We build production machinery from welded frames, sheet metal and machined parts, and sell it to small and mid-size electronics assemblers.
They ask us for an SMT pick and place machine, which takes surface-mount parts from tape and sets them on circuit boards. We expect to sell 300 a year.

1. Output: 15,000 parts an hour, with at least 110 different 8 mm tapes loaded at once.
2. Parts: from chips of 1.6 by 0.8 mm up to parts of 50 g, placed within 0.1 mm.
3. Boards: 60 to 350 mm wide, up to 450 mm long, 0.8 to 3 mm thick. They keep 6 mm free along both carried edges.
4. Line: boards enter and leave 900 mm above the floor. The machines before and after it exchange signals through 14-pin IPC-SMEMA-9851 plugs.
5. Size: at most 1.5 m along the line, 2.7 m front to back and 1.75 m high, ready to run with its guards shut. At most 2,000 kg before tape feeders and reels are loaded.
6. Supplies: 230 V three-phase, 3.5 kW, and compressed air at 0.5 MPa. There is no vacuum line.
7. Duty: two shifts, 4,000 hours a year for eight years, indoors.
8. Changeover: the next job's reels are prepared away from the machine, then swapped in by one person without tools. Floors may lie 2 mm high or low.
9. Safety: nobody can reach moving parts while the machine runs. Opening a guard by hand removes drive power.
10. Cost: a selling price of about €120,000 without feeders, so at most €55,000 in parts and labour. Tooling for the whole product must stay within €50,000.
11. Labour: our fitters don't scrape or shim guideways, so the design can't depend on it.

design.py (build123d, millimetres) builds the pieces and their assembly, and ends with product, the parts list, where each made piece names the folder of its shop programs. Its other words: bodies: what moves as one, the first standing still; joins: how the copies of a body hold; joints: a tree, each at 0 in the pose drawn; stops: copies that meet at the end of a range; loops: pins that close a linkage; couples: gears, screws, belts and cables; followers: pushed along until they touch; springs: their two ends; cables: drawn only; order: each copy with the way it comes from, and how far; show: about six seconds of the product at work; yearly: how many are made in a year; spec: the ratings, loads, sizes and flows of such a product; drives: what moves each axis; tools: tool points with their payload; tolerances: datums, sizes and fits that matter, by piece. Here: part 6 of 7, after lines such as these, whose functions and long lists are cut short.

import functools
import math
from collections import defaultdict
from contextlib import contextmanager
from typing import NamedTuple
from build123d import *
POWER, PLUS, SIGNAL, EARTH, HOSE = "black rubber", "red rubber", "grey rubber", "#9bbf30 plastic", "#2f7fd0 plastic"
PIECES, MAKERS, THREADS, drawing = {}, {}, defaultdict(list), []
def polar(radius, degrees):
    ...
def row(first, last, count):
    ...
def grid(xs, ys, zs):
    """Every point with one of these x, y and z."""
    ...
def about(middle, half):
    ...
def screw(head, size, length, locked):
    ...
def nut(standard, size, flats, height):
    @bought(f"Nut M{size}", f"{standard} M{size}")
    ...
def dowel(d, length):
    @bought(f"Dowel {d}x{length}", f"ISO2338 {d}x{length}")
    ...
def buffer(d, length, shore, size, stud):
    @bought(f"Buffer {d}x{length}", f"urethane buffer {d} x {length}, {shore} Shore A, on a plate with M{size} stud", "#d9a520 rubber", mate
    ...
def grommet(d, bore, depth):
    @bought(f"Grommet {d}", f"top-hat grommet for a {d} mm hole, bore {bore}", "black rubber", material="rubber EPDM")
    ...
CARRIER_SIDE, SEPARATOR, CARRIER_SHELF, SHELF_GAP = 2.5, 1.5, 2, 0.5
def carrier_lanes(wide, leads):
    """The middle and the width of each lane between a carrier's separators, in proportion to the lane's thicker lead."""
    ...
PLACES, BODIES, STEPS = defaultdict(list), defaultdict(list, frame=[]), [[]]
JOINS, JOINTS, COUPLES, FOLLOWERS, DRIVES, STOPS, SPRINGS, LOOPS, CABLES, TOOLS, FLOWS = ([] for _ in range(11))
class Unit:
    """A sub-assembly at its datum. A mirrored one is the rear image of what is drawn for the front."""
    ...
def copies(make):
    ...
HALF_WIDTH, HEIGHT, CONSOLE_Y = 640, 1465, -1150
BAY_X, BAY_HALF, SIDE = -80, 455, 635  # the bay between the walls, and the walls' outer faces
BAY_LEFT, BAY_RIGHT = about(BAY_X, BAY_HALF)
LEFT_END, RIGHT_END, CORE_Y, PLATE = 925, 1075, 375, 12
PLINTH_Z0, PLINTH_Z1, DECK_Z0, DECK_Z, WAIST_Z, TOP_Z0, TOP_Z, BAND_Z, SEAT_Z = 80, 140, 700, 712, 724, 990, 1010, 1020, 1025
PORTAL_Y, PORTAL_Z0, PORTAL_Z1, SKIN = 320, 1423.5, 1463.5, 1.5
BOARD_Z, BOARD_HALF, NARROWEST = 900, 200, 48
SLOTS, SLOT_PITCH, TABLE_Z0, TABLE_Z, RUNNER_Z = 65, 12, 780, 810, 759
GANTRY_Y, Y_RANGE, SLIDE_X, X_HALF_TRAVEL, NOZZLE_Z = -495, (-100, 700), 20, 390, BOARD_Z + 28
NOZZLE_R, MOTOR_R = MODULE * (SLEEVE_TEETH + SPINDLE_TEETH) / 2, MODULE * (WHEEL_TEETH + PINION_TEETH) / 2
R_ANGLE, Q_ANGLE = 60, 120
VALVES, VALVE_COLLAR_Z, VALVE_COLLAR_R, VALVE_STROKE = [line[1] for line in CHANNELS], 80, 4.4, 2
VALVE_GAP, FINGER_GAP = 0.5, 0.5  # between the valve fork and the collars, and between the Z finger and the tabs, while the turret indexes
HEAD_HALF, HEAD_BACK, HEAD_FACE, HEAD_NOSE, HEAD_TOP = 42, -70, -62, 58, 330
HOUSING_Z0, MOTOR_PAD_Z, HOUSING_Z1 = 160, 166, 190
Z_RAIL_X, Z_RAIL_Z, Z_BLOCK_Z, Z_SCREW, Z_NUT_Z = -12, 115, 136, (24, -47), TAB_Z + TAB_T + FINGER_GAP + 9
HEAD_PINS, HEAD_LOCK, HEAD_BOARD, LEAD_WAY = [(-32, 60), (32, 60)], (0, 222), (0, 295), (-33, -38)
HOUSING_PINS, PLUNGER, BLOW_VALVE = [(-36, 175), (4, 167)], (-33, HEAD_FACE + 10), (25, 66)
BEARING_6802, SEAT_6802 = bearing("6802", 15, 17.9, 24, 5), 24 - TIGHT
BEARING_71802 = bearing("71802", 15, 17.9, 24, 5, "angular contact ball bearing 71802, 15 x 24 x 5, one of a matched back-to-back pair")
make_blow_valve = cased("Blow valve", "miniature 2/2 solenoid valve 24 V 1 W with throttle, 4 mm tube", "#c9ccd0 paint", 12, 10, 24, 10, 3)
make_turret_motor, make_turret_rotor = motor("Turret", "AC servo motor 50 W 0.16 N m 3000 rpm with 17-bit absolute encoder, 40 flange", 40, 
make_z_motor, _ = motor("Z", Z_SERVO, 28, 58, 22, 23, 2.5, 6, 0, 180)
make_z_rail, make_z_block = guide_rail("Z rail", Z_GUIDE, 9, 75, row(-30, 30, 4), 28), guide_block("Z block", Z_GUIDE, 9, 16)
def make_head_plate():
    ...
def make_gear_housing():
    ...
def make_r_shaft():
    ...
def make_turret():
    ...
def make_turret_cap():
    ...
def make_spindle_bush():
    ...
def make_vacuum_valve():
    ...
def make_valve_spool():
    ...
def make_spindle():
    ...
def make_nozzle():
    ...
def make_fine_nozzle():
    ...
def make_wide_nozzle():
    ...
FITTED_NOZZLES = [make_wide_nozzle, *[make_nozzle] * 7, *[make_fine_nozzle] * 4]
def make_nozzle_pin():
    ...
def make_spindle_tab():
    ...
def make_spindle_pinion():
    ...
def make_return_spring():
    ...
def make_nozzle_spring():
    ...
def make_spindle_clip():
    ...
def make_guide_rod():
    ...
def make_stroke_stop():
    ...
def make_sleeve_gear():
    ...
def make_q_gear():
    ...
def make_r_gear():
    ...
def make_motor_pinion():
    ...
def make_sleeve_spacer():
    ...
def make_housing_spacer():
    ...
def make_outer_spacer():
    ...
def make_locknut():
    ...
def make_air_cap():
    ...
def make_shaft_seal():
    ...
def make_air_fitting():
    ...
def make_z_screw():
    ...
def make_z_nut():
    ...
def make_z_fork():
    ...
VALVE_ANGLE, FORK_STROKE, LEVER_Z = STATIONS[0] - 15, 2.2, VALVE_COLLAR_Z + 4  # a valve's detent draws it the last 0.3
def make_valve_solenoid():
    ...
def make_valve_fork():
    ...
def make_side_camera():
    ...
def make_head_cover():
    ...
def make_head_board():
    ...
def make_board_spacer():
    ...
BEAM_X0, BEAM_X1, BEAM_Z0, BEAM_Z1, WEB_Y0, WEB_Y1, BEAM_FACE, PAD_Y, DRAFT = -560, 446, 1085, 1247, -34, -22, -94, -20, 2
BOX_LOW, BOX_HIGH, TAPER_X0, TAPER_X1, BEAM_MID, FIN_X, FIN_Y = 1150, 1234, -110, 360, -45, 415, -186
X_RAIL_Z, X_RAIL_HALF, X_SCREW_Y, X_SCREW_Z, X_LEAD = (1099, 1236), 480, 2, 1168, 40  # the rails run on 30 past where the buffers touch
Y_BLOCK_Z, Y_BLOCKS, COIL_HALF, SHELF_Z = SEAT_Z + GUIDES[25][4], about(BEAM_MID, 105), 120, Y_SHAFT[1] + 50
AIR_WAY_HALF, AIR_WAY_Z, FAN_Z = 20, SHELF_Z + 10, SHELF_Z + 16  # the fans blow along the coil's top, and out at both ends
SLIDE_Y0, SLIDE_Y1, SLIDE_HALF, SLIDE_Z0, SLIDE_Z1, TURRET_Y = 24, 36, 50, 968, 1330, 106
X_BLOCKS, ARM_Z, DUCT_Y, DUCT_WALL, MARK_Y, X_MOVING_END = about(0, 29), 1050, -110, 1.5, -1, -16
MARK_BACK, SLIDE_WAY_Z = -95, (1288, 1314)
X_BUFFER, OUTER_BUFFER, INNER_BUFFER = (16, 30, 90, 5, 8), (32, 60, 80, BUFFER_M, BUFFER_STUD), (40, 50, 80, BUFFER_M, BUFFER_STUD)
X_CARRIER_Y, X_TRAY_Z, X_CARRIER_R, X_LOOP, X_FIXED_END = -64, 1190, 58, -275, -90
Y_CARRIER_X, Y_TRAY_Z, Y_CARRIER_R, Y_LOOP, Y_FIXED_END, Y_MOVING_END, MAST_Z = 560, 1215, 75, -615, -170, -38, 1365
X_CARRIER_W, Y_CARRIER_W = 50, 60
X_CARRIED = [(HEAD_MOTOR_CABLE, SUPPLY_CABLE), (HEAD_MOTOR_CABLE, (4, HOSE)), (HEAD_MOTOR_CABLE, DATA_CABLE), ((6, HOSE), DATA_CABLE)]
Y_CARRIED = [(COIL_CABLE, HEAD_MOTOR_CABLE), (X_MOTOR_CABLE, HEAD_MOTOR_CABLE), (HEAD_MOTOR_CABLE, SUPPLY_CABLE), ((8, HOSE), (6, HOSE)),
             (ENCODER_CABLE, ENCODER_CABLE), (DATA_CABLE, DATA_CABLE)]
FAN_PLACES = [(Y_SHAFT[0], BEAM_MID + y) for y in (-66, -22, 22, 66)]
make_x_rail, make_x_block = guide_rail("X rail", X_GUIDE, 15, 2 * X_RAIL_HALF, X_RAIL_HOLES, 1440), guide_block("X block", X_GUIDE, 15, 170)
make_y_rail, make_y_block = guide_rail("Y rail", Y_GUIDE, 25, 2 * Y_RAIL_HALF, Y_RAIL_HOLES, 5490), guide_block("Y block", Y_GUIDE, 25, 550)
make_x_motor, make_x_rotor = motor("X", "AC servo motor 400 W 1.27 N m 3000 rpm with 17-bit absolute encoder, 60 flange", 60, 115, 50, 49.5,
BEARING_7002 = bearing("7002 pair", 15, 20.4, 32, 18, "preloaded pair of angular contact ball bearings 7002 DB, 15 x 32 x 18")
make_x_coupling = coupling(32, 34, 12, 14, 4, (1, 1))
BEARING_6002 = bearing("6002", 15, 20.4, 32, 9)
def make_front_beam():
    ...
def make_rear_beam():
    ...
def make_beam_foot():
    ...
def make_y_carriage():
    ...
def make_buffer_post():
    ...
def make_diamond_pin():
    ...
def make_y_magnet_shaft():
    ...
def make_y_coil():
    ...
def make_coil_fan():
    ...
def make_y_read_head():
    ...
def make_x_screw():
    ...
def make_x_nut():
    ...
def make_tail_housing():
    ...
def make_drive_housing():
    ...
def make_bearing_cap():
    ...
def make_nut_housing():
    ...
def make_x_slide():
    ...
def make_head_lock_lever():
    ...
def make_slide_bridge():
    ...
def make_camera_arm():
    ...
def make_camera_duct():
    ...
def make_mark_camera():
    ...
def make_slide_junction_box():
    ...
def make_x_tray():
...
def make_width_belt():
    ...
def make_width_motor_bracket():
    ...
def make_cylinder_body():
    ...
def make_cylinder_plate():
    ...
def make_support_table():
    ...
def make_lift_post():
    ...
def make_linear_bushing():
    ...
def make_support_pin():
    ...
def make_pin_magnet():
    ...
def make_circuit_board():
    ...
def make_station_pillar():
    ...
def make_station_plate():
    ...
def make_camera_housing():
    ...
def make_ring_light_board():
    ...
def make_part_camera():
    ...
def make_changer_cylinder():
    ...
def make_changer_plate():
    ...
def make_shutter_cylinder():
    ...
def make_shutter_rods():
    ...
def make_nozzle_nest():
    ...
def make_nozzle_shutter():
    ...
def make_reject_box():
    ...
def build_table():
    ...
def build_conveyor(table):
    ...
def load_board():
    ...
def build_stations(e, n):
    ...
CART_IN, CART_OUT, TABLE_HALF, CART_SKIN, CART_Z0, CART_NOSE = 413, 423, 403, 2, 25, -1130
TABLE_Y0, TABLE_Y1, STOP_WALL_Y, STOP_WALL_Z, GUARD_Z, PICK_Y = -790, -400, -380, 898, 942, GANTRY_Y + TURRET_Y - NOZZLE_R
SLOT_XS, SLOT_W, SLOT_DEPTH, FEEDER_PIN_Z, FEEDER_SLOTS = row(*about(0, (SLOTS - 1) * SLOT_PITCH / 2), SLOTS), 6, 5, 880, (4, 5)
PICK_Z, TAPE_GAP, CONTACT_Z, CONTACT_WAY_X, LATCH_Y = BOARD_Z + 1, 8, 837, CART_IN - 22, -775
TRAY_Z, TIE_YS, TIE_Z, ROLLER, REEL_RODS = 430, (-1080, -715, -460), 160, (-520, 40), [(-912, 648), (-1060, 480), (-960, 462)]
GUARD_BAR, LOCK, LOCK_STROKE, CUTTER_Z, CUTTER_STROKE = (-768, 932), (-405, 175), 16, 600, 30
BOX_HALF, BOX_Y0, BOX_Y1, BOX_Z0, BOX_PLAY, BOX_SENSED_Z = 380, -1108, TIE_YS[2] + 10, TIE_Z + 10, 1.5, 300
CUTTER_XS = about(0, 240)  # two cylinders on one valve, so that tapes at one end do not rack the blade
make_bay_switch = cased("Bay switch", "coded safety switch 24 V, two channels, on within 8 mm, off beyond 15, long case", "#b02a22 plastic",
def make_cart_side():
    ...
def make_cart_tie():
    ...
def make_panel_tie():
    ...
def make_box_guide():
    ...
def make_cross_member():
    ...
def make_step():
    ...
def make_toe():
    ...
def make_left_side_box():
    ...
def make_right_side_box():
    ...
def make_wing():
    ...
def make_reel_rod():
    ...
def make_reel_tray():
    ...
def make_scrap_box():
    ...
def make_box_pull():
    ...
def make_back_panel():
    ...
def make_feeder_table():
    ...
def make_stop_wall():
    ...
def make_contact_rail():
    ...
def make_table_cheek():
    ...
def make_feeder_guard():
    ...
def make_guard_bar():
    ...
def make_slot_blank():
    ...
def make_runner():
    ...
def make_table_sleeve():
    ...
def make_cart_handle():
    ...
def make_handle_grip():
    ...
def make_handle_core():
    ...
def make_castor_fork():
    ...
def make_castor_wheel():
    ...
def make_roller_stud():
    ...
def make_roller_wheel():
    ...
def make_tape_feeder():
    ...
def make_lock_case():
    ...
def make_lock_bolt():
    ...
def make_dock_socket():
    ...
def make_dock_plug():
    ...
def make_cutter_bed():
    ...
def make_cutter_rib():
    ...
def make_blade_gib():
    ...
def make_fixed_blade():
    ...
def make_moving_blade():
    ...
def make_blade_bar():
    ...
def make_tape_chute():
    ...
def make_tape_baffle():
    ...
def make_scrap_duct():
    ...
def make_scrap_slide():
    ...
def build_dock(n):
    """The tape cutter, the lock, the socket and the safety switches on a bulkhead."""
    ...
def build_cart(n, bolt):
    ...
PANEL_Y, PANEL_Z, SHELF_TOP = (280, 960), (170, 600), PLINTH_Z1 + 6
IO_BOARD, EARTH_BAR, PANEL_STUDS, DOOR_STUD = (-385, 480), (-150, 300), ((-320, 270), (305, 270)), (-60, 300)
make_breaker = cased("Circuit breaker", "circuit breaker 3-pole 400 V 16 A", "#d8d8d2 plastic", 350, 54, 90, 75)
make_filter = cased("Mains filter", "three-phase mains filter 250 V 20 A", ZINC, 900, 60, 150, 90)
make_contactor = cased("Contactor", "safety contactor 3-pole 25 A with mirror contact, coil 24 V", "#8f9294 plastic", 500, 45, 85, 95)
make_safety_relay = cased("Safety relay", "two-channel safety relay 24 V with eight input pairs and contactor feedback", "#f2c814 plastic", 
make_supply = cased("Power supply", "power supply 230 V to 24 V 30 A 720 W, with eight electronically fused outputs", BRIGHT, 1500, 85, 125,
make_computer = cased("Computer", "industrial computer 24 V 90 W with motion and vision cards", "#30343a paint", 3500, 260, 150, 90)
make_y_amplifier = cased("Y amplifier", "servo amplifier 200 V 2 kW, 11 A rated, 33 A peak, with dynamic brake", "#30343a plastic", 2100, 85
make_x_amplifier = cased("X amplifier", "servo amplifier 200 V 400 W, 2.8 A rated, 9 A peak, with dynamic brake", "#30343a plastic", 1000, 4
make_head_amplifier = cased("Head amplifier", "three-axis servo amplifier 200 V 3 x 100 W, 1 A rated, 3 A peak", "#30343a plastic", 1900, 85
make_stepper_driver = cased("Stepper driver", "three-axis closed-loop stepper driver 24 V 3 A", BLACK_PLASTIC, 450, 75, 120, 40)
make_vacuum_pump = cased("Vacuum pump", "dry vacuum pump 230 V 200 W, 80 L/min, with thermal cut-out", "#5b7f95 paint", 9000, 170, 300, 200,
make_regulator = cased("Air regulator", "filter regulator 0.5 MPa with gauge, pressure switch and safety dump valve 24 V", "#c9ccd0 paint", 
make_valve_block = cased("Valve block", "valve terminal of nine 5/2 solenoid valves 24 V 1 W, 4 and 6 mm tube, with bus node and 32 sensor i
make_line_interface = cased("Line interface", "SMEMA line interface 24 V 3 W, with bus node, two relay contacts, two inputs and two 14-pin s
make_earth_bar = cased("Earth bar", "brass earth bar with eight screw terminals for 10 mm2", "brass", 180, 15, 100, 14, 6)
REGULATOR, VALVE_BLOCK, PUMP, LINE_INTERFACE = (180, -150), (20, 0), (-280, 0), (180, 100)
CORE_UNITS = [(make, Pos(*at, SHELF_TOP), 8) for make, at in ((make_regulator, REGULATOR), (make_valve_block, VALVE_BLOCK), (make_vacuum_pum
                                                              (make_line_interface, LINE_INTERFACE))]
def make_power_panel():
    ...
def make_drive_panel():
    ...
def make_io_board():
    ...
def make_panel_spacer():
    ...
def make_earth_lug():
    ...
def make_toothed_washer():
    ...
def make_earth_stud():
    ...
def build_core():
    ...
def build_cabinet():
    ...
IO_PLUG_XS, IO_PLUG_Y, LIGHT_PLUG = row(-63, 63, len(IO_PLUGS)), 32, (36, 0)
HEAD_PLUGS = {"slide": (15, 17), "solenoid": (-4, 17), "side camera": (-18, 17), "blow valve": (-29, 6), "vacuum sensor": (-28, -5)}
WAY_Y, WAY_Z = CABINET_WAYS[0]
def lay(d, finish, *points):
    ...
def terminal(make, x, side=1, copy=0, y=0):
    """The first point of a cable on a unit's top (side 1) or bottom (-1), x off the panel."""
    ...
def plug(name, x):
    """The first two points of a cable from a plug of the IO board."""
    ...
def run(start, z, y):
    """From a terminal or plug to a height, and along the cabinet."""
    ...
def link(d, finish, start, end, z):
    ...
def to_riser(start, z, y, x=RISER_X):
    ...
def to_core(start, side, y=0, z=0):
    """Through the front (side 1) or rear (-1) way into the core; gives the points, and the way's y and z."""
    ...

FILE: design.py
def wire_cabinet():
    back, (x, z), (air_x, air_z) = RIGHT_END - PLATE - 30, ISOLATOR, AIR_KNOB
    breaker_y, bar_x, (bar_y, bar_z) = terminal(make_breaker, 0)[1], BAY_RIGHT + PLATE + make_earth_bar.size[2], EARTH_BAR
    lay(12, POWER, (x, back, z), (x, -back, z))
    lay(8, HOSE, (air_x, back, air_z), (air_x, -back, air_z))
    lay(5, EARTH, (x, back + 10, z - 11), (x, back + 10, 185), (x, bar_y, 185), (x, bar_y, bar_z), (bar_x, bar_y, bar_z))
    lugs = [(PANEL_X + 5, *at) for at in PANEL_STUDS] + [(SIDE - 5, y, DOOR_STUD[1]) for y in about(0, -DOOR_STUD[0])]
    for (lug_x, lug_y, lug_z), y, out in zip(lugs, (bar_y + dy for dy in (-40, 40, -20, 20)), (450, 450, 490, 560)):  # the doors' wires are long enough to set them aside
        lay(4, EARTH, (bar_x, y, bar_z), (out, y, bar_z), (out, y, lug_z + 75), (out, lug_y, lug_z + 75), (lug_x, lug_y, lug_z + 75), (lug_x, lug_y, lug_z + 20))
    for s in (-1, 1):  # to the plates that carry the inlet and the isolator
        (lug_x, lug_z), lug_y, y = RECESS_STUD, s * (RIGHT_END - PLATE - 6.5), bar_y + s * 30
        lay(4, EARTH, (bar_x, y, bar_z), (lug_x, y, bar_z), (lug_x, y, lug_z + 42), (lug_x, lug_y, lug_z + 42), (lug_x, lug_y, lug_z + 20))
    lay(10, POWER, (x, -back - 10, z - 11), (x, -back - 10, 500), (x + 10, breaker_y, 500), (PANEL_X + make_breaker.size[2], breaker_y, 500))
    link(10, POWER, terminal(make_breaker, 55, -1), terminal(make_filter, 55, -1), 360)
    link(10, POWER, terminal(make_filter, 60), terminal(make_contactor, 60), 595)
    link(7, POWER, terminal(make_filter, 80), terminal(make_supply, 80), 585)
    amplifiers = [(make, k) for k in (0, 1) for make in (make_y_amplifier, make_x_amplifier, make_head_amplifier)]
    first = terminal(make_y_amplifier, 60, -1)
    lay(10, POWER, terminal(make_contactor, 60, -1), terminal(make_contactor, 60, copy=1))
    lay(10, POWER, *run(terminal(make_contactor, 60, -1, 1), 175, 200), (first[0], 200, 250), (first[0], first[1], 250), first)
    link(5, SIGNAL, terminal(make_computer, 20, -1, y=90), terminal(make_y_amplifier, 20, -1), 172)
    for k, ((one, i), (other, j)) in enumerate(zip(amplifiers, amplifiers[1:])):  # mains and bus are looped from one amplifier to the next
        link(10, POWER, terminal(one, 80 + 20 * (k % 2), -1, i), terminal(other, 80 + 20 * (k % 2), -1, j), 250)
        link(5, SIGNAL, terminal(one, 30 + 10 * (k % 2), -1, i), terminal(other, 30 + 10 * (k % 2), -1, j), 265)
    link(5, SIGNAL, terminal(make_head_amplifier, 20, -1, 1), terminal(make_stepper_driver, 20, -1), 265)
    lay(5, POWER, terminal(make_supply, 30, -1), terminal(make_computer, 30, y=-30))
    link(5, POWER, terminal(make_supply, 100, -1), terminal(make_safety_relay, 100, -1), 395)
    link(5, POWER, terminal(make_safety_relay, 80, -1), terminal(make_contactor, 80, -1), 405)
    link(5, POWER, terminal(make_safety_relay, 30, -1), terminal(make_contactor, 30, copy=1), 385)
    link(5, POWER, terminal(make_safety_relay, 25), terminal(make_stepper_driver, 25), 568)
    link(5, POWER, terminal(make_supply, 55), plug("supply", 55), 566)
    start, end = plug("computer", 45)
    lay(5, SIGNAL, start, end, (*end[:2], terminal(make_computer, 0)[2]))


def wire_core():
    def down_to(d, finish, start, side, y, z, end):
        points, y, z = to_core(start, side, y, z)
        lay(d, finish, *points, (end[0], y, z), (*end[:2], z), end)
    regulator_z, block_z, pump_z, line_z = (SHELF_TOP + make.size[2] for make, _, _ in CORE_UNITS)
    down_to(8, HOSE, (AIR_KNOB[0], PLATE + 20 - RIGHT_END, AIR_KNOB[1] + 11), 1, -18, 15, (*REGULATOR, regulator_z))
    lay(8, HOSE, (REGULATOR[0] - 30, REGULATOR[1], 190), (90, REGULATOR[1], 190), (90, -40, 190), (VALVE_BLOCK[0] + 35, -40, 190))
    down_to(7, POWER, terminal(make_filter, 70, y=15), 1, 0, 26, (PUMP[0], -100, pump_z))
    down_to(5, SIGNAL, terminal(make_computer, 84, y=95), 1, 20, 16, (VALVE_BLOCK[0] + 25, -110, block_z))
    down_to(5, POWER, terminal(make_supply, 120, y=-10), 1, 14, 23, (VALVE_BLOCK[0] + 12, -110, block_z))
    for finish, y in ((POWER, LINE_INTERFACE[1] - 30), (SIGNAL, LINE_INTERFACE[1] - 10)):  # 24 V and the bus, looped on to the line interface
        lay(5, finish, (VALVE_BLOCK[0] + make_valve_block.size[0] / 2, y, line_z - 20), (LINE_INTERFACE[0] - make_line_interface.size[0] / 2, y, line_z - 20))
    down_to(4, SIGNAL, plug("lamps", 68), 1, 26, 6, (REGULATOR[0] + 20, REGULATOR[1] + 15, regulator_z))
    down_to(4, SIGNAL, terminal(make_safety_relay, 50), 1, 7, 13, (REGULATOR[0] - 15, REGULATOR[1] + 15, regulator_z))
    way_x = DECK_WAYS[2][0]
    for y, z in ((-8, DECK_Z + 25), (8, DECK_Z + 60)):  # the table's cylinder
        lay(6, HOSE, (VALVE_BLOCK[0] - 25, y, block_z), (VALVE_BLOCK[0] - 25, y, 500), (way_x, y, 500), (way_x, y, z), (BAY_X - 24, y, z))
    x = VALVE_BLOCK[0] - 15  # that cylinder's sensors, and the width axis's home switch
    lay(4, SIGNAL, (x, 0, block_z), (x, 0, 515), (way_x + 10, 0, 515), (way_x + 10, 0, DECK_Z + 42), (BAY_X - 24, 0, DECK_Z + 42))
    (home_x, home_y, _), (way_x, way_y), z = AT_HOME.position, DECK_WAYS[4], DECK_Z + 14
    lay(4, SIGNAL, (x, 20, block_z), (x, 20, 530), (way_x - 14, way_y - 6, 530), (way_x - 14, way_y - 6, z), (home_x, way_y - 6, z), (home_x, home_y + 10, z))
    points, y, z = to_core(terminal(make_stepper_driver, 15, y=20), -1, 0, 20)
    x, way_y = DECK_WAYS[1]
    lay(5, POWER, *points, (x + 12, y, z), (x + 12, way_y + 8, z), (x + 12, way_y + 8, WIDTH_Z), (WIDTH_SCREWS[1] - 21, WIDTH_MOTOR_Y + 30, WIDTH_Z))
    for side, body in ((1, "frame"), (-1, "moving rail")):  # belt motors
        x, y, back = RISER_X + 9.5, side * GANTRY_RISER, side * (RAIL_OUT - 44)
        rise, lead = to_riser(terminal(make_stepper_driver, 33, y=15 * side), 672, y, x), [(x, back - side * 20, PULLEY_Z), (x, back, PULLEY_Z)]
        if body == "frame":
            rise += [(x, y, PULLEY_Z), (x, y + side * 40, PULLEY_Z)]
        else:  # tied down under the middle of the rail's travel, so that one length reaches both ends
            middle, low = lead[0][1] - BOARD_HALF + NARROWEST / 2, WAIST_Z + 10
            rise += [(x, y, low), (x, middle, low), (x, middle, low + 20)]
            lead.insert(0, (x, lead[0][1], PULLEY_Z - 20))
        FRAME.cable(5, POWER, ("frame", *rise), (body, *lead))
    (way_x, way_y), under, sensor_y = DECK_WAYS[0], 851, RAIL_IN + 10
    (hole_x, hole_z), outside, inside = SENSOR_WAY, RAIL_OUT - 17, RAIL_IN + 15
    entry = [(-430, -240, 740), (-430, -240, 841), (-560, -240, 841), (-560, sensor_y, 841), (-560, sensor_y, under)]
    arrival = [(hole_x, outside, 740), (hole_x, outside, hole_z), (hole_x, inside, hole_z), (BAY_X + 9, inside, hole_z)]
    for k, tail in enumerate((entry, arrival)):
        points, y, z = to_core(plug("sensors", 70 + 5 * k), 1, 14 + 5 * k, -22)
        x = way_x + 10 + 5 * k
        lay(4, SIGNAL, *points, (x, y, z), (x, way_y + 10, z), (x, way_y + 10, 740), (x, *tail[0][1:]), *tail)
    x, y = RISER_X - 9, GANTRY_RISER
    lay(4, SIGNAL, *to_riser(plug("sensors", 80), 560, y - 14, x), (x, y - 14, 800), (560, sensor_y, 800), (560, sensor_y, under))


def carried(wide, leads):
    """Each lead of a carrier: its diameter and jacket, its lane's number and middle, and how far it lies outside the carrier's bend radius."""
    return [(d, finish, lane, middle, tier * ((CARRIER_SHELF + d) / 2 + SHELF_GAP))
            for lane, (middle, _) in enumerate(carrier_lanes(wide, leads)) for tier, (d, finish) in zip((1, -1), leads[lane])]


def half_turn(r):
    """The corners (along, up, radius) of a lead's way round a carrier's bend, from the bend's centre."""
    leg = r * math.tan(math.pi / 8)
    return [(along, up, r) for along, up in ((0, -r), (-leg, -r), (-r, -leg), (-r, leg), (-leg, r), (0, r))]

def wire_gantry(n):
    side, e, beam_body, slide = 3 - 2 * n, ENDS[n - 1], f"beam {n}", f"slide {n}"
    way_y, way_z, pump_z = side * (WAY_Y + 4), WAY_Z - 22, SHELF_TOP + make_vacuum_pump.size[2]
    vacuum = [(PUMP[0], -side * 40, pump_z), (PUMP[0], -side * 40, way_z), (PUMP[0], way_y, way_z), (RISER_X, way_y, way_z)]
    x, y, blow_y, blow_z = REGULATOR[0] + side * 10, REGULATOR[1] - 20, side * (WAY_Y - 9), WAY_Z - 26
    blow = [(x, y, SHELF_TOP + make_regulator.size[2]), (x, y, blow_z), (x, blow_y, blow_z), (RISER_X, blow_y, blow_z)]
    # Up to the tray: 24 V, the computer's control and image lines, power and encoder leads of the three amplifiers, vacuum and blow air
    lines = [(6, POWER, terminal(make_supply, 36 + 8 * n, y=-25)), (8, SIGNAL, terminal(make_computer, 25 + 12 * n, y=-85))]
    lines += [(d, POWER, terminal(make, 70 + 13 * k, 1, n - 1)) for k, (d, make) in enumerate(((10, make_y_amplifier), (10, make_x_amplifier), (12, make_head_amplifier)))]
    for k, (d, finish, start) in enumerate([*lines, (10, HOSE, vacuum), (6, HOSE, blow)]):
        y, z = side * (GANTRY_RISER - 34.5 + 11.5 * k), Y_TRAY_Z + 74 - 11.3 * k
        points = [*start, (RISER_X, y, start[-1][2])] if finish == HOSE else to_riser(start, 632 + 15 * (n - 1), y)
        lay(d, finish, *points, (RISER_X, y, z), (RISER_X, -side * 100, z))
    low, high = Y_TRAY_Z + 14, MAST_Z + 14
    for d, finish, _, middle, out in carried(Y_CARRIER_W, Y_CARRIED):  # singly from the tray's box through the Y carrier to the beam's box
        x = Y_CARRIER_X - middle
        e.cable(d, finish, ("frame", (x, -100, low - out), (x, Y_FIXED_END - 12, low - out)),
                (f"Y carrier {n}", *[(x, Y_LOOP + along, low + Y_CARRIER_R + up, r) for along, up, r in half_turn(Y_CARRIER_R + out)]),
                (beam_body, (x, GANTRY_Y + Y_MOVING_END - 12, high + out), (x, GANTRY_Y - 8, high + out)))
    u, z = Unit(Pos(0, GANTRY_Y), n == 2), MAST_Z + 17
    u.cable(8, POWER, (beam_body, (505, 18, z), (505, 62, z), (505, 62, X_SCREW_Z), (505, X_SCREW_Y + 30, X_SCREW_Z)))
    u.cable(10, POWER, (beam_body, (490, 18, z), (490, 145, z), (490, 145, 1105), (490, BEAM_MID + COIL_HALF, 1105)))
    u.cable(5, SIGNAL, (beam_body, (461, -8, z), (461, -215, z), (461, -215, 1045), (461, BEAM_MID - 20, 1045)))
    for k, (x, y) in enumerate(FAN_PLACES[:2]):
        for finish, side_y, top in ((PLUS, y - 2, z - 2), (POWER, y + 2, z + 2)):
            u.cable(1.6, finish, (beam_body, (470 + 6 * k, -8, top), (470 + 6 * k, side_y, top), (470 + 6 * k, side_y, FAN_Z + 5), (x - 20, side_y, FAN_Z + 5)))
    low = X_TRAY_Z + 12
    high, over = low + 2 * X_CARRIER_R, (BOX_HIGH + BEAM_Z1) / 2
    for d, finish, lane, middle, out in carried(X_CARRIER_W, X_CARRIED):  # singly from the beam's box, under the cover and through the X carrier to the slide's box
        x, top = 485 + 22 * (lane // 2) + 11 * (out > 0), z + 7 - 14 * (lane % 2)
        drop_y, under, y = -101 + 8 * lane, over - math.copysign(3, out), X_CARRIER_Y + middle  # they drop between the two fans' wires
        u.cable(d, finish, (beam_body, (x, -8, top), (x, drop_y, top), (x, drop_y, under), (455, drop_y, under), (390, y, under), (300, y, under),
                            (-20, y, low - out), (X_FIXED_END - 12, y, low - out)),
                (f"X carrier {n}", *[(X_LOOP + along, y, low + X_CARRIER_R + up, r) for along, up, r in half_turn(X_CARRIER_R + out)]),
                (slide, (SLIDE_X + X_MOVING_END - 12, y, high + out), (SLIDE_X + 10, y, high + out)))
    s = Unit(Pos(SLIDE_X, GANTRY_Y), n == 2)
    s.cable(5, SIGNAL, (slide, (25, -94, 1300), (25, -145, 1300), (25, -145, 1372), (0, DUCT_Y, 1372), (0, DUCT_Y, ARM_Z - 22), (0, MARK_BACK, ARM_Z - 22)))
    on_head = lambda x, y, z: (side * x, TURRET_Y + y, NOZZLE_Z + z)
    at_plug = lambda name, out, dx=0: [(HEAD_PLUGS[name][0] + dx, y, HEAD_BOARD[1] + HEAD_PLUGS[name][1]) for y in (out, HEAD_FACE + 6.6)]
    (x, y), (blow_x, blow_z), below = LEAD_WAY, BLOW_VALVE, HEAD_FACE + 6
    ends = [(5, SIGNAL, [(*polar(MOTOR_R, angle), MOTOR_PAD_Z + 70)]) for angle in (R_ANGLE, Q_ANGLE)]
    ends += [(6, HOSE, [(0, 0, HOUSING_Z1 + 24)]), (5, SIGNAL, [(Z_SCREW[0], Z_SCREW[1] + 9, HOUSING_Z1 + 58)]), (5, SIGNAL, at_plug("slide", HEAD_FACE + 38))]
    ends += [(4, HOSE, [(x, y + 4, blow_z - 6), (-10, below - 1, blow_z - 6), (blow_x - 5, below - 1, blow_z - 6)])]
    for k, (d, finish, tail) in enumerate(ends):
        out, z, tail = 13 + 7 * (k % 3), 1307 - 12 * (k // 3), [on_head(*p) for p in tail]
        s.cable(d, finish, (slide, (out, -20, z), (out, SLIDE_Y1 + 9, z), (*tail[0][:2], z), *tail))
    leads = [(4, SIGNAL, "side camera", 0, [(-10, -48, 20), (x - 4, y, 20)])]
    leads += [(1.6, finish, "solenoid", 2.5 * k, [(x + 2 * k, HEAD_FACE + 16, 102), (x + 2 * k, y - 4, 102)]) for k, finish in ((1, PLUS), (0, POWER), (-1, SIGNAL))]
    leads += [(1.6, finish, "blow valve", 1.25 * k, [(blow_x - 5, below, blow_z + k), (-10, below, blow_z + k), (x + 4, y + k, blow_z + k)]) for k, finish in ((1, PLUS), (-1, POWER))]
    leads += [(3, SIGNAL, "vacuum sensor", 0, [(0, -13, HOUSING_Z1 + 29), (-22, -26, HOUSING_Z1 + 29)])]
    for d, finish, name, dx, start in leads:  # to the head board
        s.cable(d, finish, (slide, *[on_head(*p) for p in (*start, (*start[-1][:2], 255), *at_plug(name, start[-1][1] + 3, dx))]))
    jet, z = polar(37, VALVE_ANGLE), VALVE_COLLAR_Z + 1.5
    FRAME.cable(2, HOSE, (slide, *[s.point(on_head(*p)) for p in ((blow_x, HEAD_FACE + 10, blow_z + 8), (blow_x, -45, blow_z + 8), (0, -47, z))]),
                (f"valve fork {n}", *[s.point(on_head(*p)) for p in ((*polar(42, VALVE_ANGLE), z), (*jet, z))]))


def wire_console(n):
    side, e, back, under = 3 - 2 * n, ENDS[n - 1], CONSOLE_Y + 30, 1410
    screen, behind = (tuple((ON_SLOPE * Pos(0, 0, depth)).position) for depth in (0, -60))
    board = lambda x: plug(("front console", "rear console")[n - 1], x)
    ends = [(terminal(make_safety_relay, 70 + 10 * n, y=-10), [(CONSOLE_X, back + 40, STOP_Z), (CONSOLE_X, back, STOP_Z)]),
            (board(90), [(BUTTON_XS[-1], back + 60, BUTTON_Z), (BUTTON_XS[-1], back, BUTTON_Z)]),
            (terminal(make_computer, 85 - 8 * n, y=122), [behind, screen]),
            (plug("lamps", 100 + 8 * n), [(BUTTON_XS[0], back + 70, BUTTON_Z), (BUTTON_XS[0], back, BUTTON_Z)]),
            (plug("lamps", 118 + 8 * n), [(RISER_X, LAMP[1] - 4, under + 14), (LAMP[0] + 4, LAMP[1] - 4, under + 14), (LAMP[0] + 4, LAMP[1] - 4, HEIGHT)]),
            (board(98), [(RISER_X, LAMP[1], under), (*LAMP, under), (*LAMP, HEIGHT)]),
            (board(122), [(RISER_X, ROOF_FAN[1], under + 6), (ROOF_FAN[0] + 50, ROOF_FAN[1], under + 6), (ROOF_FAN[0] + 50, ROOF_FAN[1], HEIGHT)]),
            (board(130), [(RISER_X, 45 - PORTAL_Y, under), (WORK_LIGHT_X, 45 - PORTAL_Y, under), (WORK_LIGHT_X, 15 - PORTAL_Y, under)]),
            (terminal(make_safety_relay, 70 + 10 * n, y=10), [(RISER_X, *SWITCH_WAY), (SWITCH_X, *SWITCH_WAY), (SWITCH_X, SWITCH_Y + 18, SWITCH_WAY[1])])]
    for k, (start, tail) in enumerate(ends):  # stop button, push buttons, screen, the buttons' lamps, buzzer, lamp, fan, work light, hood switch
        y = side * (CONSOLE_RISER - 36 + 9 * k)
        lay(5, SIGNAL, *to_riser(start, 660 + 6 * (k % 3), y), (RISER_X, y, tail[0][2]), *[e.point(p) for p in tail])
    controls = [(x, BUTTON_Z) for x in BUTTON_XS[::-1]] + [(x, SWITCH_Z) for x in SWITCH_XS]
    for (x0, z0), (x1, z1) in zip(controls, controls[1:]):
        for finish, dz in ((SIGNAL, 3), (POWER, -3)):  # the signal and lamp cores, and their common return
            e.cable(3, finish, ("frame", (x0 - 4, back, z0 + dz), (x0 - 4, back + 20, z0 + dz), (x1 + 4, back + 20, z1 + dz), (x1 + 4, back, z1 + dz)))


def wire_bay(n):
    side, e = 3 - 2 * n, ENDS[n - 1]
    way_x = DECK_WAYS[0][0]
    for d, start, x, dy, dz, tail in (
            (5, terminal(make_computer, 50 + 8 * n, y=108), way_x - 12, -8, -8, [(way_x - 12, STATION_Y, 733), (CAMERA_X, STATION_Y, 733), (CAMERA_X, STATION_Y, STATION_Z0 - 45)]),
            (4, plug("lights", 40 + 5 * n), way_x, 8, 0, [(way_x, STATION_Y, 882), (CAMERA_X + LIGHT_PLUG[0] + 6, STATION_Y, 882), (CAMERA_X + LIGHT_PLUG[0], STATION_Y, 874)])):
        points, y, z = to_core(start, side, side * dy, dz)
        lay(d, SIGNAL, *points, (x, y, z), (x, side * STATION_Y, z), *[e.point(p) for p in tail])
    docks = ((plug("docks", 50 + 8 * n), 290, 350), (terminal(make_supply, 95 + 10 * n, y=20), -290, -398), (terminal(make_computer, 20 + 8 * n, y=122), -280, -380))
    for k, (start, x, end) in enumerate(docks):  # the lock, and the socket's power and bus
        points, y, z = to_core(start, side, -side * 22, 8 * ((k + 1) % 3) - 16)
        tail = [(BAY_X + x, -CORE_Y - 22, 260), (BAY_X + end, -CORE_Y - 22, 260), (BAY_X + end, -CORE_Y - 22, LOCK[1] + 20)]
        lay(5, SIGNAL, *points, (BAY_X + x, y, z), (BAY_X + x, y, 260), *[e.point(p) for p in tail])
    points, y, z = to_core(terminal(make_safety_relay, 30 + 8 * n, y=-12), side, -side * 13, 4)  # the two safety switches, in series
    x, front = BAY_X + 70, -CORE_Y - 30
    lay(5, SIGNAL, *points, (x, y, z), (x, y, BOX_SENSED_Z), *[e.point(p) for p in ((x, front, BOX_SENSED_Z), (BAY_X + 18, front, BOX_SENSED_Z))])
    e.cable(5, SIGNAL, ("frame", (BAY_X, front, BOX_SENSED_Z - 15), (BAY_X, front, TIE_Z + 15)))
    ports = iter(grid(row(*about(VALVE_BLOCK[0], 28), 7), (-50, -62, -74), SHELF_TOP + make_valve_block.size[2]))

    def from_block(d, finish, z, *tail, moving=()):
        """A hose or a sensor's cable from the valve terminal."""
        start = next(ports)
        e.cable(d, finish, ("frame", start, (*start[:2], z), (tail[0][0], -190, z), *tail), *moving)
    for s in (-1, 1):
        for k, (d, finish) in enumerate(((6, HOSE), (6, HOSE), (4, SIGNAL))):
            x, y, z = BAY_X + s * 120, -CORE_Y - 25 - 20 * k, CUTTER_Z + 2 + 8 * k  # a cutter's cylinder
            from_block(d, finish, 480 + 8 * k, (x, -290, z), (x, y, z), (BAY_X + CUTTER_XS[s > 0] - s * 60, y, z))
            x, wall, y, z = BAY_X + s * 340, BAY_X + s * (BAY_HALF - 12), GUIDE_Y + 20 - 20 * k, 440 - 8 * k  # a table clamp
            from_block(d, finish, z, (x, -CORE_Y - 40, z), (wall, -CORE_Y - 40, z), (wall, y, z), (wall, y, CLAMP_BODY[2]))
    (x, y), back = DECK_WAYS[3], NOZZLE_STATION_X + 15
    for k, (finish, dy) in enumerate(((HOSE, -6), (HOSE, 0), (SIGNAL, 6))):  # the changer's lift
        from_block(4, finish, 545 + 6 * k, (x - 3, y + dy, 600), (x - 3, y + dy, STATION_Z + 18 + 14 * k), (back, y + dy, STATION_Z + 18 + 14 * k))
    for k, (finish, s) in enumerate(((HOSE, -1), (SIGNAL, 1))):  # its shutter, with a loop for the lift
        end, lane = NOZZLE_STATION_X - NEST_HALF[0] - 12, y + s * 40
        from_block(4, finish, 565 + 6 * k, (x + 4, y + s * 3, 620), (x + 4, y + s * 3, STATION_Z + 12), (x + 4, lane, STATION_Z + 28), (end + 50, lane, STATION_Z + 28),
                   moving=[(f"changer {n}", (end, y + s * 10, NEST_Z0 - 14), (end, y + s * 10, NEST_Z0))])
    x, way = BAY_X - CART_IN + 17, BAY_X - CONTACT_WAY_X
    e.cable(6, SIGNAL, (f"cart {n}", (x, -432, LOCK[1] + 20), (x, -432, 230), (x, -715, 230), (x, -715, 660)),
            (f"feeder table {n}", (way, -715, 700), (way, -715, TABLE_Z0 - 36), (way, TABLE_Y1 + 6, TABLE_Z0 - 36), (way, TABLE_Y1 + 6, CONTACT_Z - 11.8)))


def build_machine():
    build_base()
    build_core()
    bolts = [build_dock(n) for n in (1, 2)]
    for e in ENDS:
        build_recess(e)
    build_cabinet()
    build_conveyor(build_table())
    for n, e in enumerate(ENDS, 1):
        build_stations(e, n)
    build_walls()
    for n, coil in enumerate(build_y_axes(), 1):
        build_gantry(n, coil)
    build_y_carriers()
    for n, e in enumerate(ENDS, 1):
        build_hood(e, n, build_bay(e, n))
    for n, e in enumerate(ENDS, 1):
        build_left_cover(e, n)
        build_console(e, n)
    build_doors()
    for n, bolt in enumerate(bolts, 1):
        build_cart(n, bolt)
    load_board()
    wire_cabinet()
    wire_core()
    for n in (1, 2):
        wire_gantry(n)
        wire_console(n)
        wire_bay(n)


def both(**moves):
    """The same move of both gantries."""
    return {f"{axis}{n}": value for axis, value in moves.items() for n in (1, 2)}


def dip(depth, way):
    """Down, a stroke of the valve forks up (1, to pick) or down (-1, to let go), and back."""
    forks = lambda at: {f"valve fork {n}": at for n in (1, 2)}
    valves = {f"valve {n}.1": min(0, way * VALVE_STROKE) for n in (1, 2)}
    return [{"move": both(Z=-depth - FINGER_GAP), "seconds": 0.25}, {"move": {**forks(way * FORK_STROKE), **valves}, "seconds": 0.15}, {"move": {**both(Z=0), **forks(0)}, "seconds": 0.25}]


FEEDER_XS = [BAY_X + s * SLOT_XS[FEEDER_SLOTS[0] - 1] - SLIDE_X for s in (1, -1)]
SHOW = [{"move": {"hood 1": 75, "hood 2": 75}, "seconds": 0.6},
        {"move": {"board": BAY_X - BOARD_X, "belt 1": 1886, "belt 2": 1886, "X1": FEEDER_XS[0], "X2": FEEDER_XS[1]}, "seconds": 1.2},
        {"move": {"table lift": LIFT + BOARD_Z - CLAMPED_Z}, "seconds": 0.4}, *dip(NOZZLE_Z - PICK_Z, 1),
        {"move": {**both(X=CAMERA_X - SLIDE_X, Y=STATION_Y - PICK_Y), "cutter 1": CUTTER_STROKE, "cutter 2": CUTTER_STROKE}, "seconds": 0.7},
        {"move": {"X1": -160, "Y1": 340, "X2": -30, "Y2": 260, "cutter 1": 0, "cutter 2": 0}, "seconds": 0.7},
        {"move": both(Q=22.5), "seconds": 0.3}, *dip(26, -1),
        {"move": both(R=30), "seconds": 1, "steady": True}, {"move": both(R=0), "seconds": 1, "steady": True},
        {"move": {**both(X=0, Y=0, Q=0), "table lift": 0}, "seconds": 0.8}]

if __name__ == "__main__":
    build_machine()
    assembly = Compound(children=[
        *copies(make_left_plinth),  # Left plinth
        *copies(make_cross_plinth),  # Cross plinth
        *copies(make_inner_plinth),  # Inner plinth
        *copies(make_right_plinth),  # Right plinth
        *copies(make_left_plinth_cap),  # Left plinth cap
        *copies(make_right_plinth_cap),  # Right plinth cap
        *copies(make_pump_shelf),  # Pump shelf
        *copies(make_left_lower_plate),  # Left lower plate
        *copies(make_right_lower_plate),  # Right lower plate
        *copies(make_bulkhead),  # Bulkhead
        *copies(make_left_post),  # Left post
        *copies(make_column_plate),  # Column plate
        *copies(make_door_post),  # Door post
        *copies(make_deck),  # Deck
        *copies(grommet(50, 43, PLATE)),  # Grommet 50
        *copies(grommet(76, 68, PLATE)),  # Grommet 76
        *copies(make_foot_nut),  # Nut M20
        *copies(make_levelling_foot),  # Levelling foot
        *copies(make_anchor_bolt),  # Anchor bolt
        *copies(make_regulator),  # Air regulator
        *copies(screw("Cap", 4, 8, True)),  # Cap screw M4x8 with thread lock
        *copies(make_valve_block),  # Valve block
        *copies(make_vacuum_pump),  # Vacuum pump
        *copies(screw("Cap", 6, 8, True)),  # Cap screw M6x8 with thread lock
        *copies(make_line_interface),  # Line interface
        *copies(make_cutter_bed),  # Cutter bed
        *copies(make_fixed_blade),  # Fixed blade
        *copies(make_cutter_rib),  # Cutter rib
        *copies(screw("Button", 5, 25, True)),  # Button screw M5x25 with thread lock
        *copies(make_blade_bar),  # Blade bar
        *copies(make_cylinder_body),  # Cylinder body
        *copies(make_cylinder_plate),  # Cylinder plate
        *copies(make_moving_blade),  # Moving blade
        *copies(screw("Cap", 6, 25, True)),  # Cap screw M6x25 with thread lock
        *copies(screw("Button", 4, 12, True)),  # Button screw M4x12 with thread lock
        *copies(make_blade_gib),  # Blade gib
        *copies(screw("Cap", 5, 20, True)),  # Cap screw M5x20 with thread lock
        *copies(make_tape_baffle),  # Tape baffle
        *copies(make_scrap_duct),  # Scrap duct
        *copies(make_scrap_slide),  # Scrap slide
        *copies(screw("Button", 4, 8, True)),  # Button screw M4x8 with thread lock
        *copies(make_lock_case),  # Lock case
        *copies(make_lock_bolt),  # Lock bolt
        *copies(make_dock_socket),  # Dock socket
        *copies(make_bay_switch),  # Bay switch
        *copies(screw("Cap", 6, 30, True)),  # Cap screw M6x30 with thread lock
        *copies(screw("Cap", 8, 25, True)),  # Cap screw M8x25 with thread lock
        *copies(screw("Cap", 5, 60, True)),  # Cap screw M5x60 with thread lock
        *copies(screw("Cap", 4, 45, True)),  # Cap screw M4x45 with thread lock
        *copies(screw("Cap", 4, 10, True)),  # Cap screw M4x10 with thread lock
        *copies(make_recess),  # Recess
        *copies(make_earth_stud),  # Earth stud
        *copies(make_toothed_washer),  # Toothed washer
        *copies(make_earth_lug),  # Earth lug
        *copies(nut("ISO4032", 6, 10, 5.2)),  # Nut M6
        *copies(make_isolator),  # Main isolator
        *copies(make_stop_nut),  # Ring nut M22
        *copies(make_air_valve),  # Air shut-off valve
        *copies(make_mains_inlet),  # Mains inlet
        *copies(make_air_inlet),  # Air inlet
        *copies(make_earth_bar),  # Earth bar
        *copies(screw("Cap", 6, 12, True)),  # Cap screw M6x12 with thread lock
        *copies(make_panel_spacer),  # Panel spacer
        *copies(make_power_panel),  # Power panel
        *copies(make_breaker),  # Circuit breaker
        *copies(make_filter),  # Mains filter
        *copies(make_contactor),  # Contactor
        *copies(make_safety_relay),  # Safety relay
        *copies(make_supply),  # Power supply
        *copies(make_computer),  # Computer
        *copies(make_board_spacer),  # Board spacer
        *copies(make_io_board),  # IO board
        *copies(screw("Cap", 3, 10, True)),  # Cap screw M3x10 with thread lock
        *copies(make_drive_panel),  # Drive panel
        *copies(make_y_amplifier),  # Y amplifier
        *copies(make_x_amplifier),  # X amplifier
        *copies(make_head_amplifier),  # Head amplifier
        *copies(make_stepper_driver),  # Stepper driver
        *copies(make_linear_bushing),  # Linear bushing
        *copies(screw("Cap", 4, 16, True)),  # Cap screw M4x16 with thread lock
        *copies(make_support_table),  # Support table
        *copies(make_lift_post),  # Lift post
        *copies(screw("Button", 6, 20, True)),  # Button screw M6x20 with thread lock
        *copies(screw("Button", 6, 16, True)),  # Button screw M6x16 with thread lock
        *copies(make_support_pin),  # Support pin
        *copies(make_pin_magnet),  # Pin magnet
        *copies(make_width_rail),  # Width rail
        *copies(screw("Cap", 4, 20, True)),  # Cap screw M4x20 with thread lock
        *copies(make_home_switch),  # Width home switch
        *copies(make_width_block),  # Width block
        *copies(make_rail_shoe),  # Rail shoe
        *copies(screw("Cap", 4, 35, True)),  # Cap screw M4x35 with thread lock
        *copies(make_rail_stand),  # Rail stand
        *copies(make_fixed_conveyor_rail),  # Fixed conveyor rail
        *copies(make_belt_bed),  # Belt bed
        *copies(make_belt_motor),  # Belt motor
        *copies(make_belt_rotor),  # Belt rotor
        *copies(screw("Cap", 3, 8, True)),  # Cap screw M3x8 with thread lock
        *copies(make_conveyor_belt),  # Conveyor belt
        *copies(make_belt_pulley),  # Belt pulley
        *copies(screw("Set", 3, 5, True)),  # Set screw M3x5 with thread lock
        *copies(make_idler_stud),  # Idler stud
        *copies(make_idler_wheel),  # Idler wheel
        *copies(make_clamp_spacer),  # Clamp spacer
        *copies(make_clamp_bar),  # Clamp bar
        *copies(make_clamp_washer),  # Clamp washer
        *copies(make_top_lip),  # Top lip
        *copies(screw("Button", 4, 16, True)),  # Button screw M4x16 with thread lock
        *copies(screw("Button", 4, 10, True)),  # Button screw M4x10 with thread lock
        *copies(make_board_sensor),  # Board sensor
        *copies(make_moving_conveyor_rail),  # Moving conveyor rail
        *copies(BEARING_608[0]),  # Bearing 608 outer ring
        *copies(BEARING_608[1]),  # Bearing 608 inner ring
        *copies(make_width_screw),  # Width screw
        *copies(make_width_nut),  # Width nut
        *copies(screw("Cap", 3, 12, True)),  # Cap screw M3x12 with thread lock
        *copies(make_screw_stand),  # Screw stand
        *copies(make_width_pulley),  # Width pulley
        *copies(screw("Set", 3, 6, True)),  # Set screw M3x6 with thread lock
        *copies(screw("Cap", 5, 25, True)),  # Cap screw M5x25 with thread lock
        *copies(make_width_belt),  # Width belt
        *copies(make_width_coupling),  # Coupling 20
        *copies(make_width_motor_bracket),  # Width motor bracket
        *copies(make_width_motor),  # Width motor
        *copies(make_width_rotor),  # Width rotor
        *copies(screw("Cap", 5, 12, True)),  # Cap screw M5x12 with thread lock
        *copies(make_station_pillar),  # Station pillar
        *copies(make_station_plate),  # Station plate
        *copies(make_part_camera),  # Part camera
        *copies(screw("Cap", 3, 16, True)),  # Cap screw M3x16 with thread lock
        *copies(make_camera_housing),  # Camera housing
        *copies(make_ring_light_board),  # Ring light board
        *copies(dowel(6, 20)),  # Dowel 6x20
        *copies(make_nozzle_nest),  # Nozzle nest
        *copies(make_changer_cylinder),  # Changer cylinder
        *copies(make_changer_plate),  # Changer plate
        *copies(make_shutter_cylinder),  # Shutter cylinder
        *copies(make_shutter_rods),  # Shutter rods
        *copies(screw("Cap", 3, 30, True)),  # Cap screw M3x30 with thread lock
        *copies(make_wide_nozzle),  # Wide nozzle
        *copies(make_nozzle_pin),  # Nozzle pin
        *copies(make_nozzle),  # Nozzle
        *copies(make_fine_nozzle),  # Fine nozzle
        *copies(make_nozzle_shutter),  # Nozzle shutter
        *copies(make_shutter_pin),  # Shutter pin
        *copies(screw("Button", 3, 6, True)),  # Button screw M3x6 with thread lock
        *copies(make_reject_box),  # Reject box
        *copies(make_tape_chute),  # Tape chute
        *copies(make_left_flange),  # Left flange
        *copies(make_left_upper_plate),  # Left upper plate
        *copies(make_left_top_plate),  # Left top plate
        *copies(make_left_rail_seat),  # Left rail seat
        *copies(make_left_end_plate),  # Left end plate
        *copies(make_left_portal_post),  # Left portal post
        *copies(make_left_band),  # Left band
        *copies(make_right_flange),  # Right flange
        *copies(make_right_upper_plate),  # Right upper plate
        *copies(make_right_top_plate),  # Right top plate
        *copies(make_right_rail_seat),  # Right rail seat
        *copies(make_right_end_plate),  # Right end plate
        *copies(make_right_portal_post),  # Right portal post
        *copies(make_right_band),  # Right band
        *copies(dowel(12, 24)),  # Dowel 12x24
        *copies(screw("Cap", 12, 25, True)),  # Cap screw M12x25 with thread lock
        *copies(make_y_scale),  # Y scale
        *copies(screw("Button", 6, 10, True)),  # Button screw M6x10 with thread lock
        *copies(grommet(18, 10, 3)),  # Grommet 18

        *copies(make_y_rail),  # Y rail
        *copies(make_y_block),  # Y block
        *copies(make_y_magnet_shaft),  # Y magnet shaft
        *copies(make_y_coil),  # Y coil
        *copies(make_shaft_post),  # Shaft post
        *copies(screw("Set", 8, 16, True)),  # Set screw M8x16 with thread lock
        *copies(make_y_stop),  # Y stop
        *copies(screw("Cap", 8, 30, True)),  # Cap screw M8x30 with thread lock
        *copies(screw("Cap", 8, 70, True)),  # Cap screw M8x70 with thread lock
        *copies(make_front_beam),  # Front beam
        *copies(make_beam_foot),  # Beam foot
        *copies(make_y_carriage),  # Y carriage
        *copies(dowel(8, 24)),  # Dowel 8x24
        *copies(make_diamond_pin),  # Diamond pin
        *copies(make_y_read_head),  # Y read head
        *copies(screw("Cap", 4, 25, True)),  # Cap screw M4x25 with thread lock
        *copies(make_coil_fan),  # Coil fan
        *copies(buffer(*OUTER_BUFFER)),  # Buffer 32x60
        *copies(make_buffer_post),  # Buffer post
        *copies(buffer(*INNER_BUFFER)),  # Buffer 40x50
        *copies(make_x_rail),  # X rail
        *copies(make_x_block),  # X block
        *copies(make_x_screw),  # X screw
        *copies(make_x_nut),  # X nut
        *copies(make_nut_housing),  # Nut housing
        *copies(make_bearing_cap),  # Bearing cap
        *copies(BEARING_7002[0]),  # Bearing 7002 pair outer ring
        *copies(BEARING_7002[1]),  # Bearing 7002 pair inner ring
        *copies(make_drive_housing),  # Drive housing
        *copies(screw("Cap", 4, 12, True)),  # Cap screw M4x12 with thread lock
        *copies(make_locknut),  # Locknut M15
        *copies(make_x_coupling),  # Coupling 32
        *copies(make_x_motor),  # X motor
        *copies(make_x_rotor),  # X rotor
        *copies(screw("Cap", 5, 16, True)),  # Cap screw M5x16 with thread lock
        *copies(BEARING_6002[0]),  # Bearing 6002 outer ring
        *copies(BEARING_6002[1]),  # Bearing 6002 inner ring
        *copies(make_tail_housing),  # Tail housing
        *copies(buffer(*X_BUFFER)),  # Buffer 16x30
        *copies(screw("Set", 4, 6, True)),  # Set screw M4x6 with thread lock
        *copies(screw("Cap", 6, 45, True)),  # Cap screw M6x45 with thread lock
        *copies(make_x_slide),  # X slide
        *copies(make_x_tray),  # X tray
        *copies(make_x_carrier_end),  # X carrier end
        *copies(screw("Button", 4, 6, True)),  # Button screw M4x6 with thread lock
        *copies(screw("Button", 5, 10, True)),  # Button screw M5x10 with thread lock
        *copies(make_front_beam_cover),  # Front beam cover
        *copies(make_camera_arm),  # Camera arm
        *copies(make_mark_camera),  # Mark camera
        *copies(make_camera_duct),  # Camera duct
        *copies(make_x_carrier_bend),  # X carrier bend
        *copies(make_slide_bridge),  # Slide bridge
        *copies(make_slide_junction_box),  # Slide junction box
        *copies(make_mast),  # Mast
        *copies(make_beam_junction_box),  # Beam junction box
        *copies(make_y_carrier_end),  # Y carrier end
        *copies(screw("Cap", 6, 16, True)),  # Cap screw M6x16 with thread lock
        *copies(make_gear_housing),  # Gear housing
        *copies(make_outer_spacer),  # Outer spacer
        *copies(BEARING_71802[0]),  # Bearing 71802 outer ring
        *copies(BEARING_71802[1]),  # Bearing 71802 inner ring
        *copies(make_housing_spacer),  # Housing spacer
        *copies(dowel(4, 14)),  # Dowel 4x14
        *copies(make_turret),  # Turret
        *copies(make_guide_rod),  # Guide rod
        *copies(make_spindle_bush),  # Spindle bush
        *copies(make_turret_cap),  # Turret cap
        *copies(make_vacuum_valve),  # Vacuum valve
        *copies(make_valve_spool),  # Valve spool
        *copies(make_stroke_stop),  # Stroke stop
        *copies(make_r_shaft),  # R shaft
        *copies(screw("Cap", 3, 20, True)),  # Cap screw M3x20 with thread lock
        *copies(make_sleeve_gear),  # Sleeve gear
        *copies(BEARING_6802[0]),  # Bearing 6802 outer ring
        *copies(BEARING_6802[1]),  # Bearing 6802 inner ring
        *copies(make_sleeve_spacer),  # Sleeve spacer
        *copies(make_return_spring),  # Return spring
        *copies(make_spindle_tab),  # Spindle tab
        *copies(make_spindle_pinion),  # Spindle pinion
        *copies(make_spindle),  # Spindle
        *copies(screw("Cap", 2.5, 5, True)),  # Cap screw M2.5x5 with thread lock
        *copies(make_spindle_clip),  # Spindle clip
        *copies(make_nozzle_spring),  # Nozzle spring
        *copies(make_q_gear),  # Q gear
        *copies(screw("Set", 4, 5, True)),  # Set screw M4x5 with thread lock
        *copies(make_r_gear),  # R gear
        *copies(screw("Set", 3, 3, True)),  # Set screw M3x3 with thread lock
        *copies(make_air_cap),  # Air cap
        *copies(make_shaft_seal),  # Shaft seal
        *copies(make_air_fitting),  # Air fitting
        *copies(screw("Cap", 3, 25, True)),  # Cap screw M3x25 with thread lock
        *copies(make_turret_motor),  # Turret motor
        *copies(make_turret_rotor),  # Turret rotor
        *copies(make_motor_pinion),  # Motor pinion
        *copies(make_head_plate),  # Head plate
        *copies(make_z_rail),  # Z rail
        *copies(make_z_block),  # Z block
        *copies(make_z_fork),  # Z fork
        *copies(screw("Cap", 3, 5, True)),  # Cap screw M3x5 with thread lock
        *copies(make_valve_solenoid),  # Valve solenoid
        *copies(make_valve_fork),  # Valve fork
        *copies(make_side_camera),  # Side camera
        *copies(make_blow_valve),  # Blow valve
        *copies(make_z_motor),  # Z motor
        *copies(make_z_screw),  # Z screw
        *copies(make_z_nut),  # Z nut
        *copies(screw("Cap", 2.5, 10, True)),  # Cap screw M2.5x10 with thread lock
        *copies(screw("Cap", 2.5, 12, True)),  # Cap screw M2.5x12 with thread lock
        *copies(make_head_board),  # Head board
        *copies(make_head_cover),  # Head cover
        *copies(make_head_lock_lever),  # Head lock lever
        *copies(make_rear_beam),  # Rear beam
        *copies(make_rear_beam_cover),  # Rear beam cover
        *copies(make_y_tray),  # Y tray
        *copies(make_tray_junction_box),  # Tray junction box
        *copies(screw("Button", 6, 12, True)),  # Button screw M6x12 with thread lock
        *copies(make_y_carrier_bend),  # Y carrier bend
        *copies(make_cart_guide),  # Cart guide
        *copies(make_datum_pin),  # Datum pin
        *copies(make_table_clamp_body),  # Table clamp body
        *copies(make_table_clamp_rod),  # Table clamp rod
        *copies(make_bay_bracket),  # Bay bracket
        *copies(make_bay_cover),  # Bay cover
        *copies(screw("Button", 5, 12, True)),  # Button screw M5x12 with thread lock
        *copies(make_hood_bumper),  # Hood bumper
        *copies(make_hood_switch),  # Hood switch
        *copies(make_portal_beam),  # Portal beam
        *copies(make_strut_lug),  # Strut lug
        *copies(make_work_light),  # Work light
        *copies(make_hinge_leaf),  # Hinge leaf
        *copies(make_hinge_strap),  # Hinge strap
        *copies(make_strut_tube),  # Strut tube
        *copies(make_strut_rod),  # Strut rod
        *copies(make_strut_pin),  # Strut pin
        *copies(make_front_hood_frame),  # Front hood frame
        *copies(make_hood_cheek),  # Hood cheek
        *copies(make_hood_lug),  # Hood lug
        *copies(make_switch_actuator),  # Switch actuator
        *copies(make_hood_pane),  # Hood pane
        *copies(make_door_pull),  # Door pull
        *copies(screw("Button", 4, 12, False)),  # Button screw M4x12
        *copies(nut("ISO10511", 4, 7, 5)),  # Nut M4
        *copies(screw("Button", 5, 8, True)),  # Button screw M5x8 with thread lock
        *copies(make_rear_hood_frame),  # Rear hood frame
        *copies(make_left_side_cover),  # Left side cover
        *copies(make_corner_cap),  # Corner cap
        *copies(make_left_cheek),  # Left cheek
        *copies(make_console_roof),  # Console roof
        *copies(make_console_panel),  # Console panel
        *copies(make_right_side_cover),  # Right side cover
        *copies(make_console_cheek),  # Console cheek
        *copies(make_panel_cheek),  # Panel cheek
        *copies(make_white_button),  # White button
        *copies(make_button_nut),  # Ring nut M16
        *copies(make_green_button),  # Green button
        *copies(make_selector),  # Selector switch
        *copies(make_stop_collar),  # Stop collar
        *copies(make_stop_button),  # Emergency stop button
        *copies(make_touchscreen),  # Touchscreen
        *copies(make_screen_gasket),  # Screen gasket
        *copies(make_screen_glass),  # Screen glass
        *copies(make_signal_lamp),  # Signal lamp
        *copies(make_roof_fan),  # Roof fan
        *copies(make_roof),  # Roof
        *copies(make_left_door),  # Left door
        *copies(make_opening_filler),  # Opening filler
        *copies(make_right_door),  # Right door
        *copies(make_cross_member),  # Cross member
        *copies(make_cart_side),  # Cart side
        *copies(make_cart_tie),  # Cart tie
        *copies(make_box_guide),  # Box guide
        *copies(make_panel_tie),  # Panel tie
        *copies(make_left_side_box),  # Left side box
        *copies(make_wing),  # Wing
        *copies(make_roller_stud),  # Roller stud
        *copies(make_roller_wheel),  # Roller wheel
        *copies(make_right_side_box),  # Right side box
        *copies(screw("Button", 8, 25, True)),  # Button screw M8x25 with thread lock
        *copies(make_step),  # Step
        *copies(make_toe),  # Toe
        *copies(make_castor_fork),  # Castor fork
        *copies(make_castor_wheel),  # Castor wheel
        *copies(screw("Cap", 8, 20, True)),  # Cap screw M8x20 with thread lock
        *copies(screw("Button", 5, 30, True)),  # Button screw M5x30 with thread lock
        *copies(make_feeder_table),  # Feeder table
        *copies(make_stop_wall),  # Stop wall
        *copies(make_contact_rail),  # Contact rail
        *copies(make_table_cheek),  # Table cheek
        *copies(make_guard_bar),  # Guard bar
        *copies(make_feeder_guard),  # Feeder guard
        *copies(screw("Cap", 6, 20, True)),  # Cap screw M6x20 with thread lock
        *copies(screw("Button", 5, 16, True)),  # Button screw M5x16 with thread lock
        *copies(make_table_sleeve),  # Table sleeve
        *copies(make_runner),  # Runner
        *copies(screw("Cap", 8, 35, True)),  # Cap screw M8x35 with thread lock
        *copies(make_back_panel),  # Back panel
        *copies(make_reel_tray),  # Reel tray
        *copies(make_reel_rod),  # Reel rod
        *copies(make_cart_handle),  # Cart handle
        *copies(make_handle_grip),  # Handle grip
        *copies(make_handle_core),  # Handle core
        *copies(screw("Button", 8, 35, True)),  # Button screw M8x35 with thread lock
        *copies(make_dock_plug),  # Dock plug
        *copies(screw("Cap", 4, 30, True)),  # Cap screw M4x30 with thread lock
        *copies(make_scrap_box),  # Scrap box
        *copies(make_box_pull),  # Box pull
        *copies(make_tape_feeder),  # Tape feeder
        *copies(make_slot_blank),  # Slot blank
        *copies(make_circuit_board),  # Circuit board
    ])

product = {
    "name": "SMT pick and place machine", "yearly": 300,
    "pieces": {name: {**PIECES[name], **({"threads": THREADS[name]} if THREADS[name] else {})} for name in PLACES},
    "bodies": dict(BODIES), "joins": JOINS, "joints": JOINTS, "stops": STOPS, "loops": LOOPS, "couples": COUPLES, "followers": FOLLOWERS,
    "springs": SPRINGS, "drives": DRIVES, "tools": TOOLS, "order": STEPS[0], "show": SHOW,
    "tolerances": {"together": [["Deck", "Left flange"], ["Deck", "Right flange"], ["Head plate", "Gear housing"], ["Turret", "Turret cap"]]},
    "spec": {"grams": 1530000, "volts": 230, "watts": 3500, "flows": FLOWS},
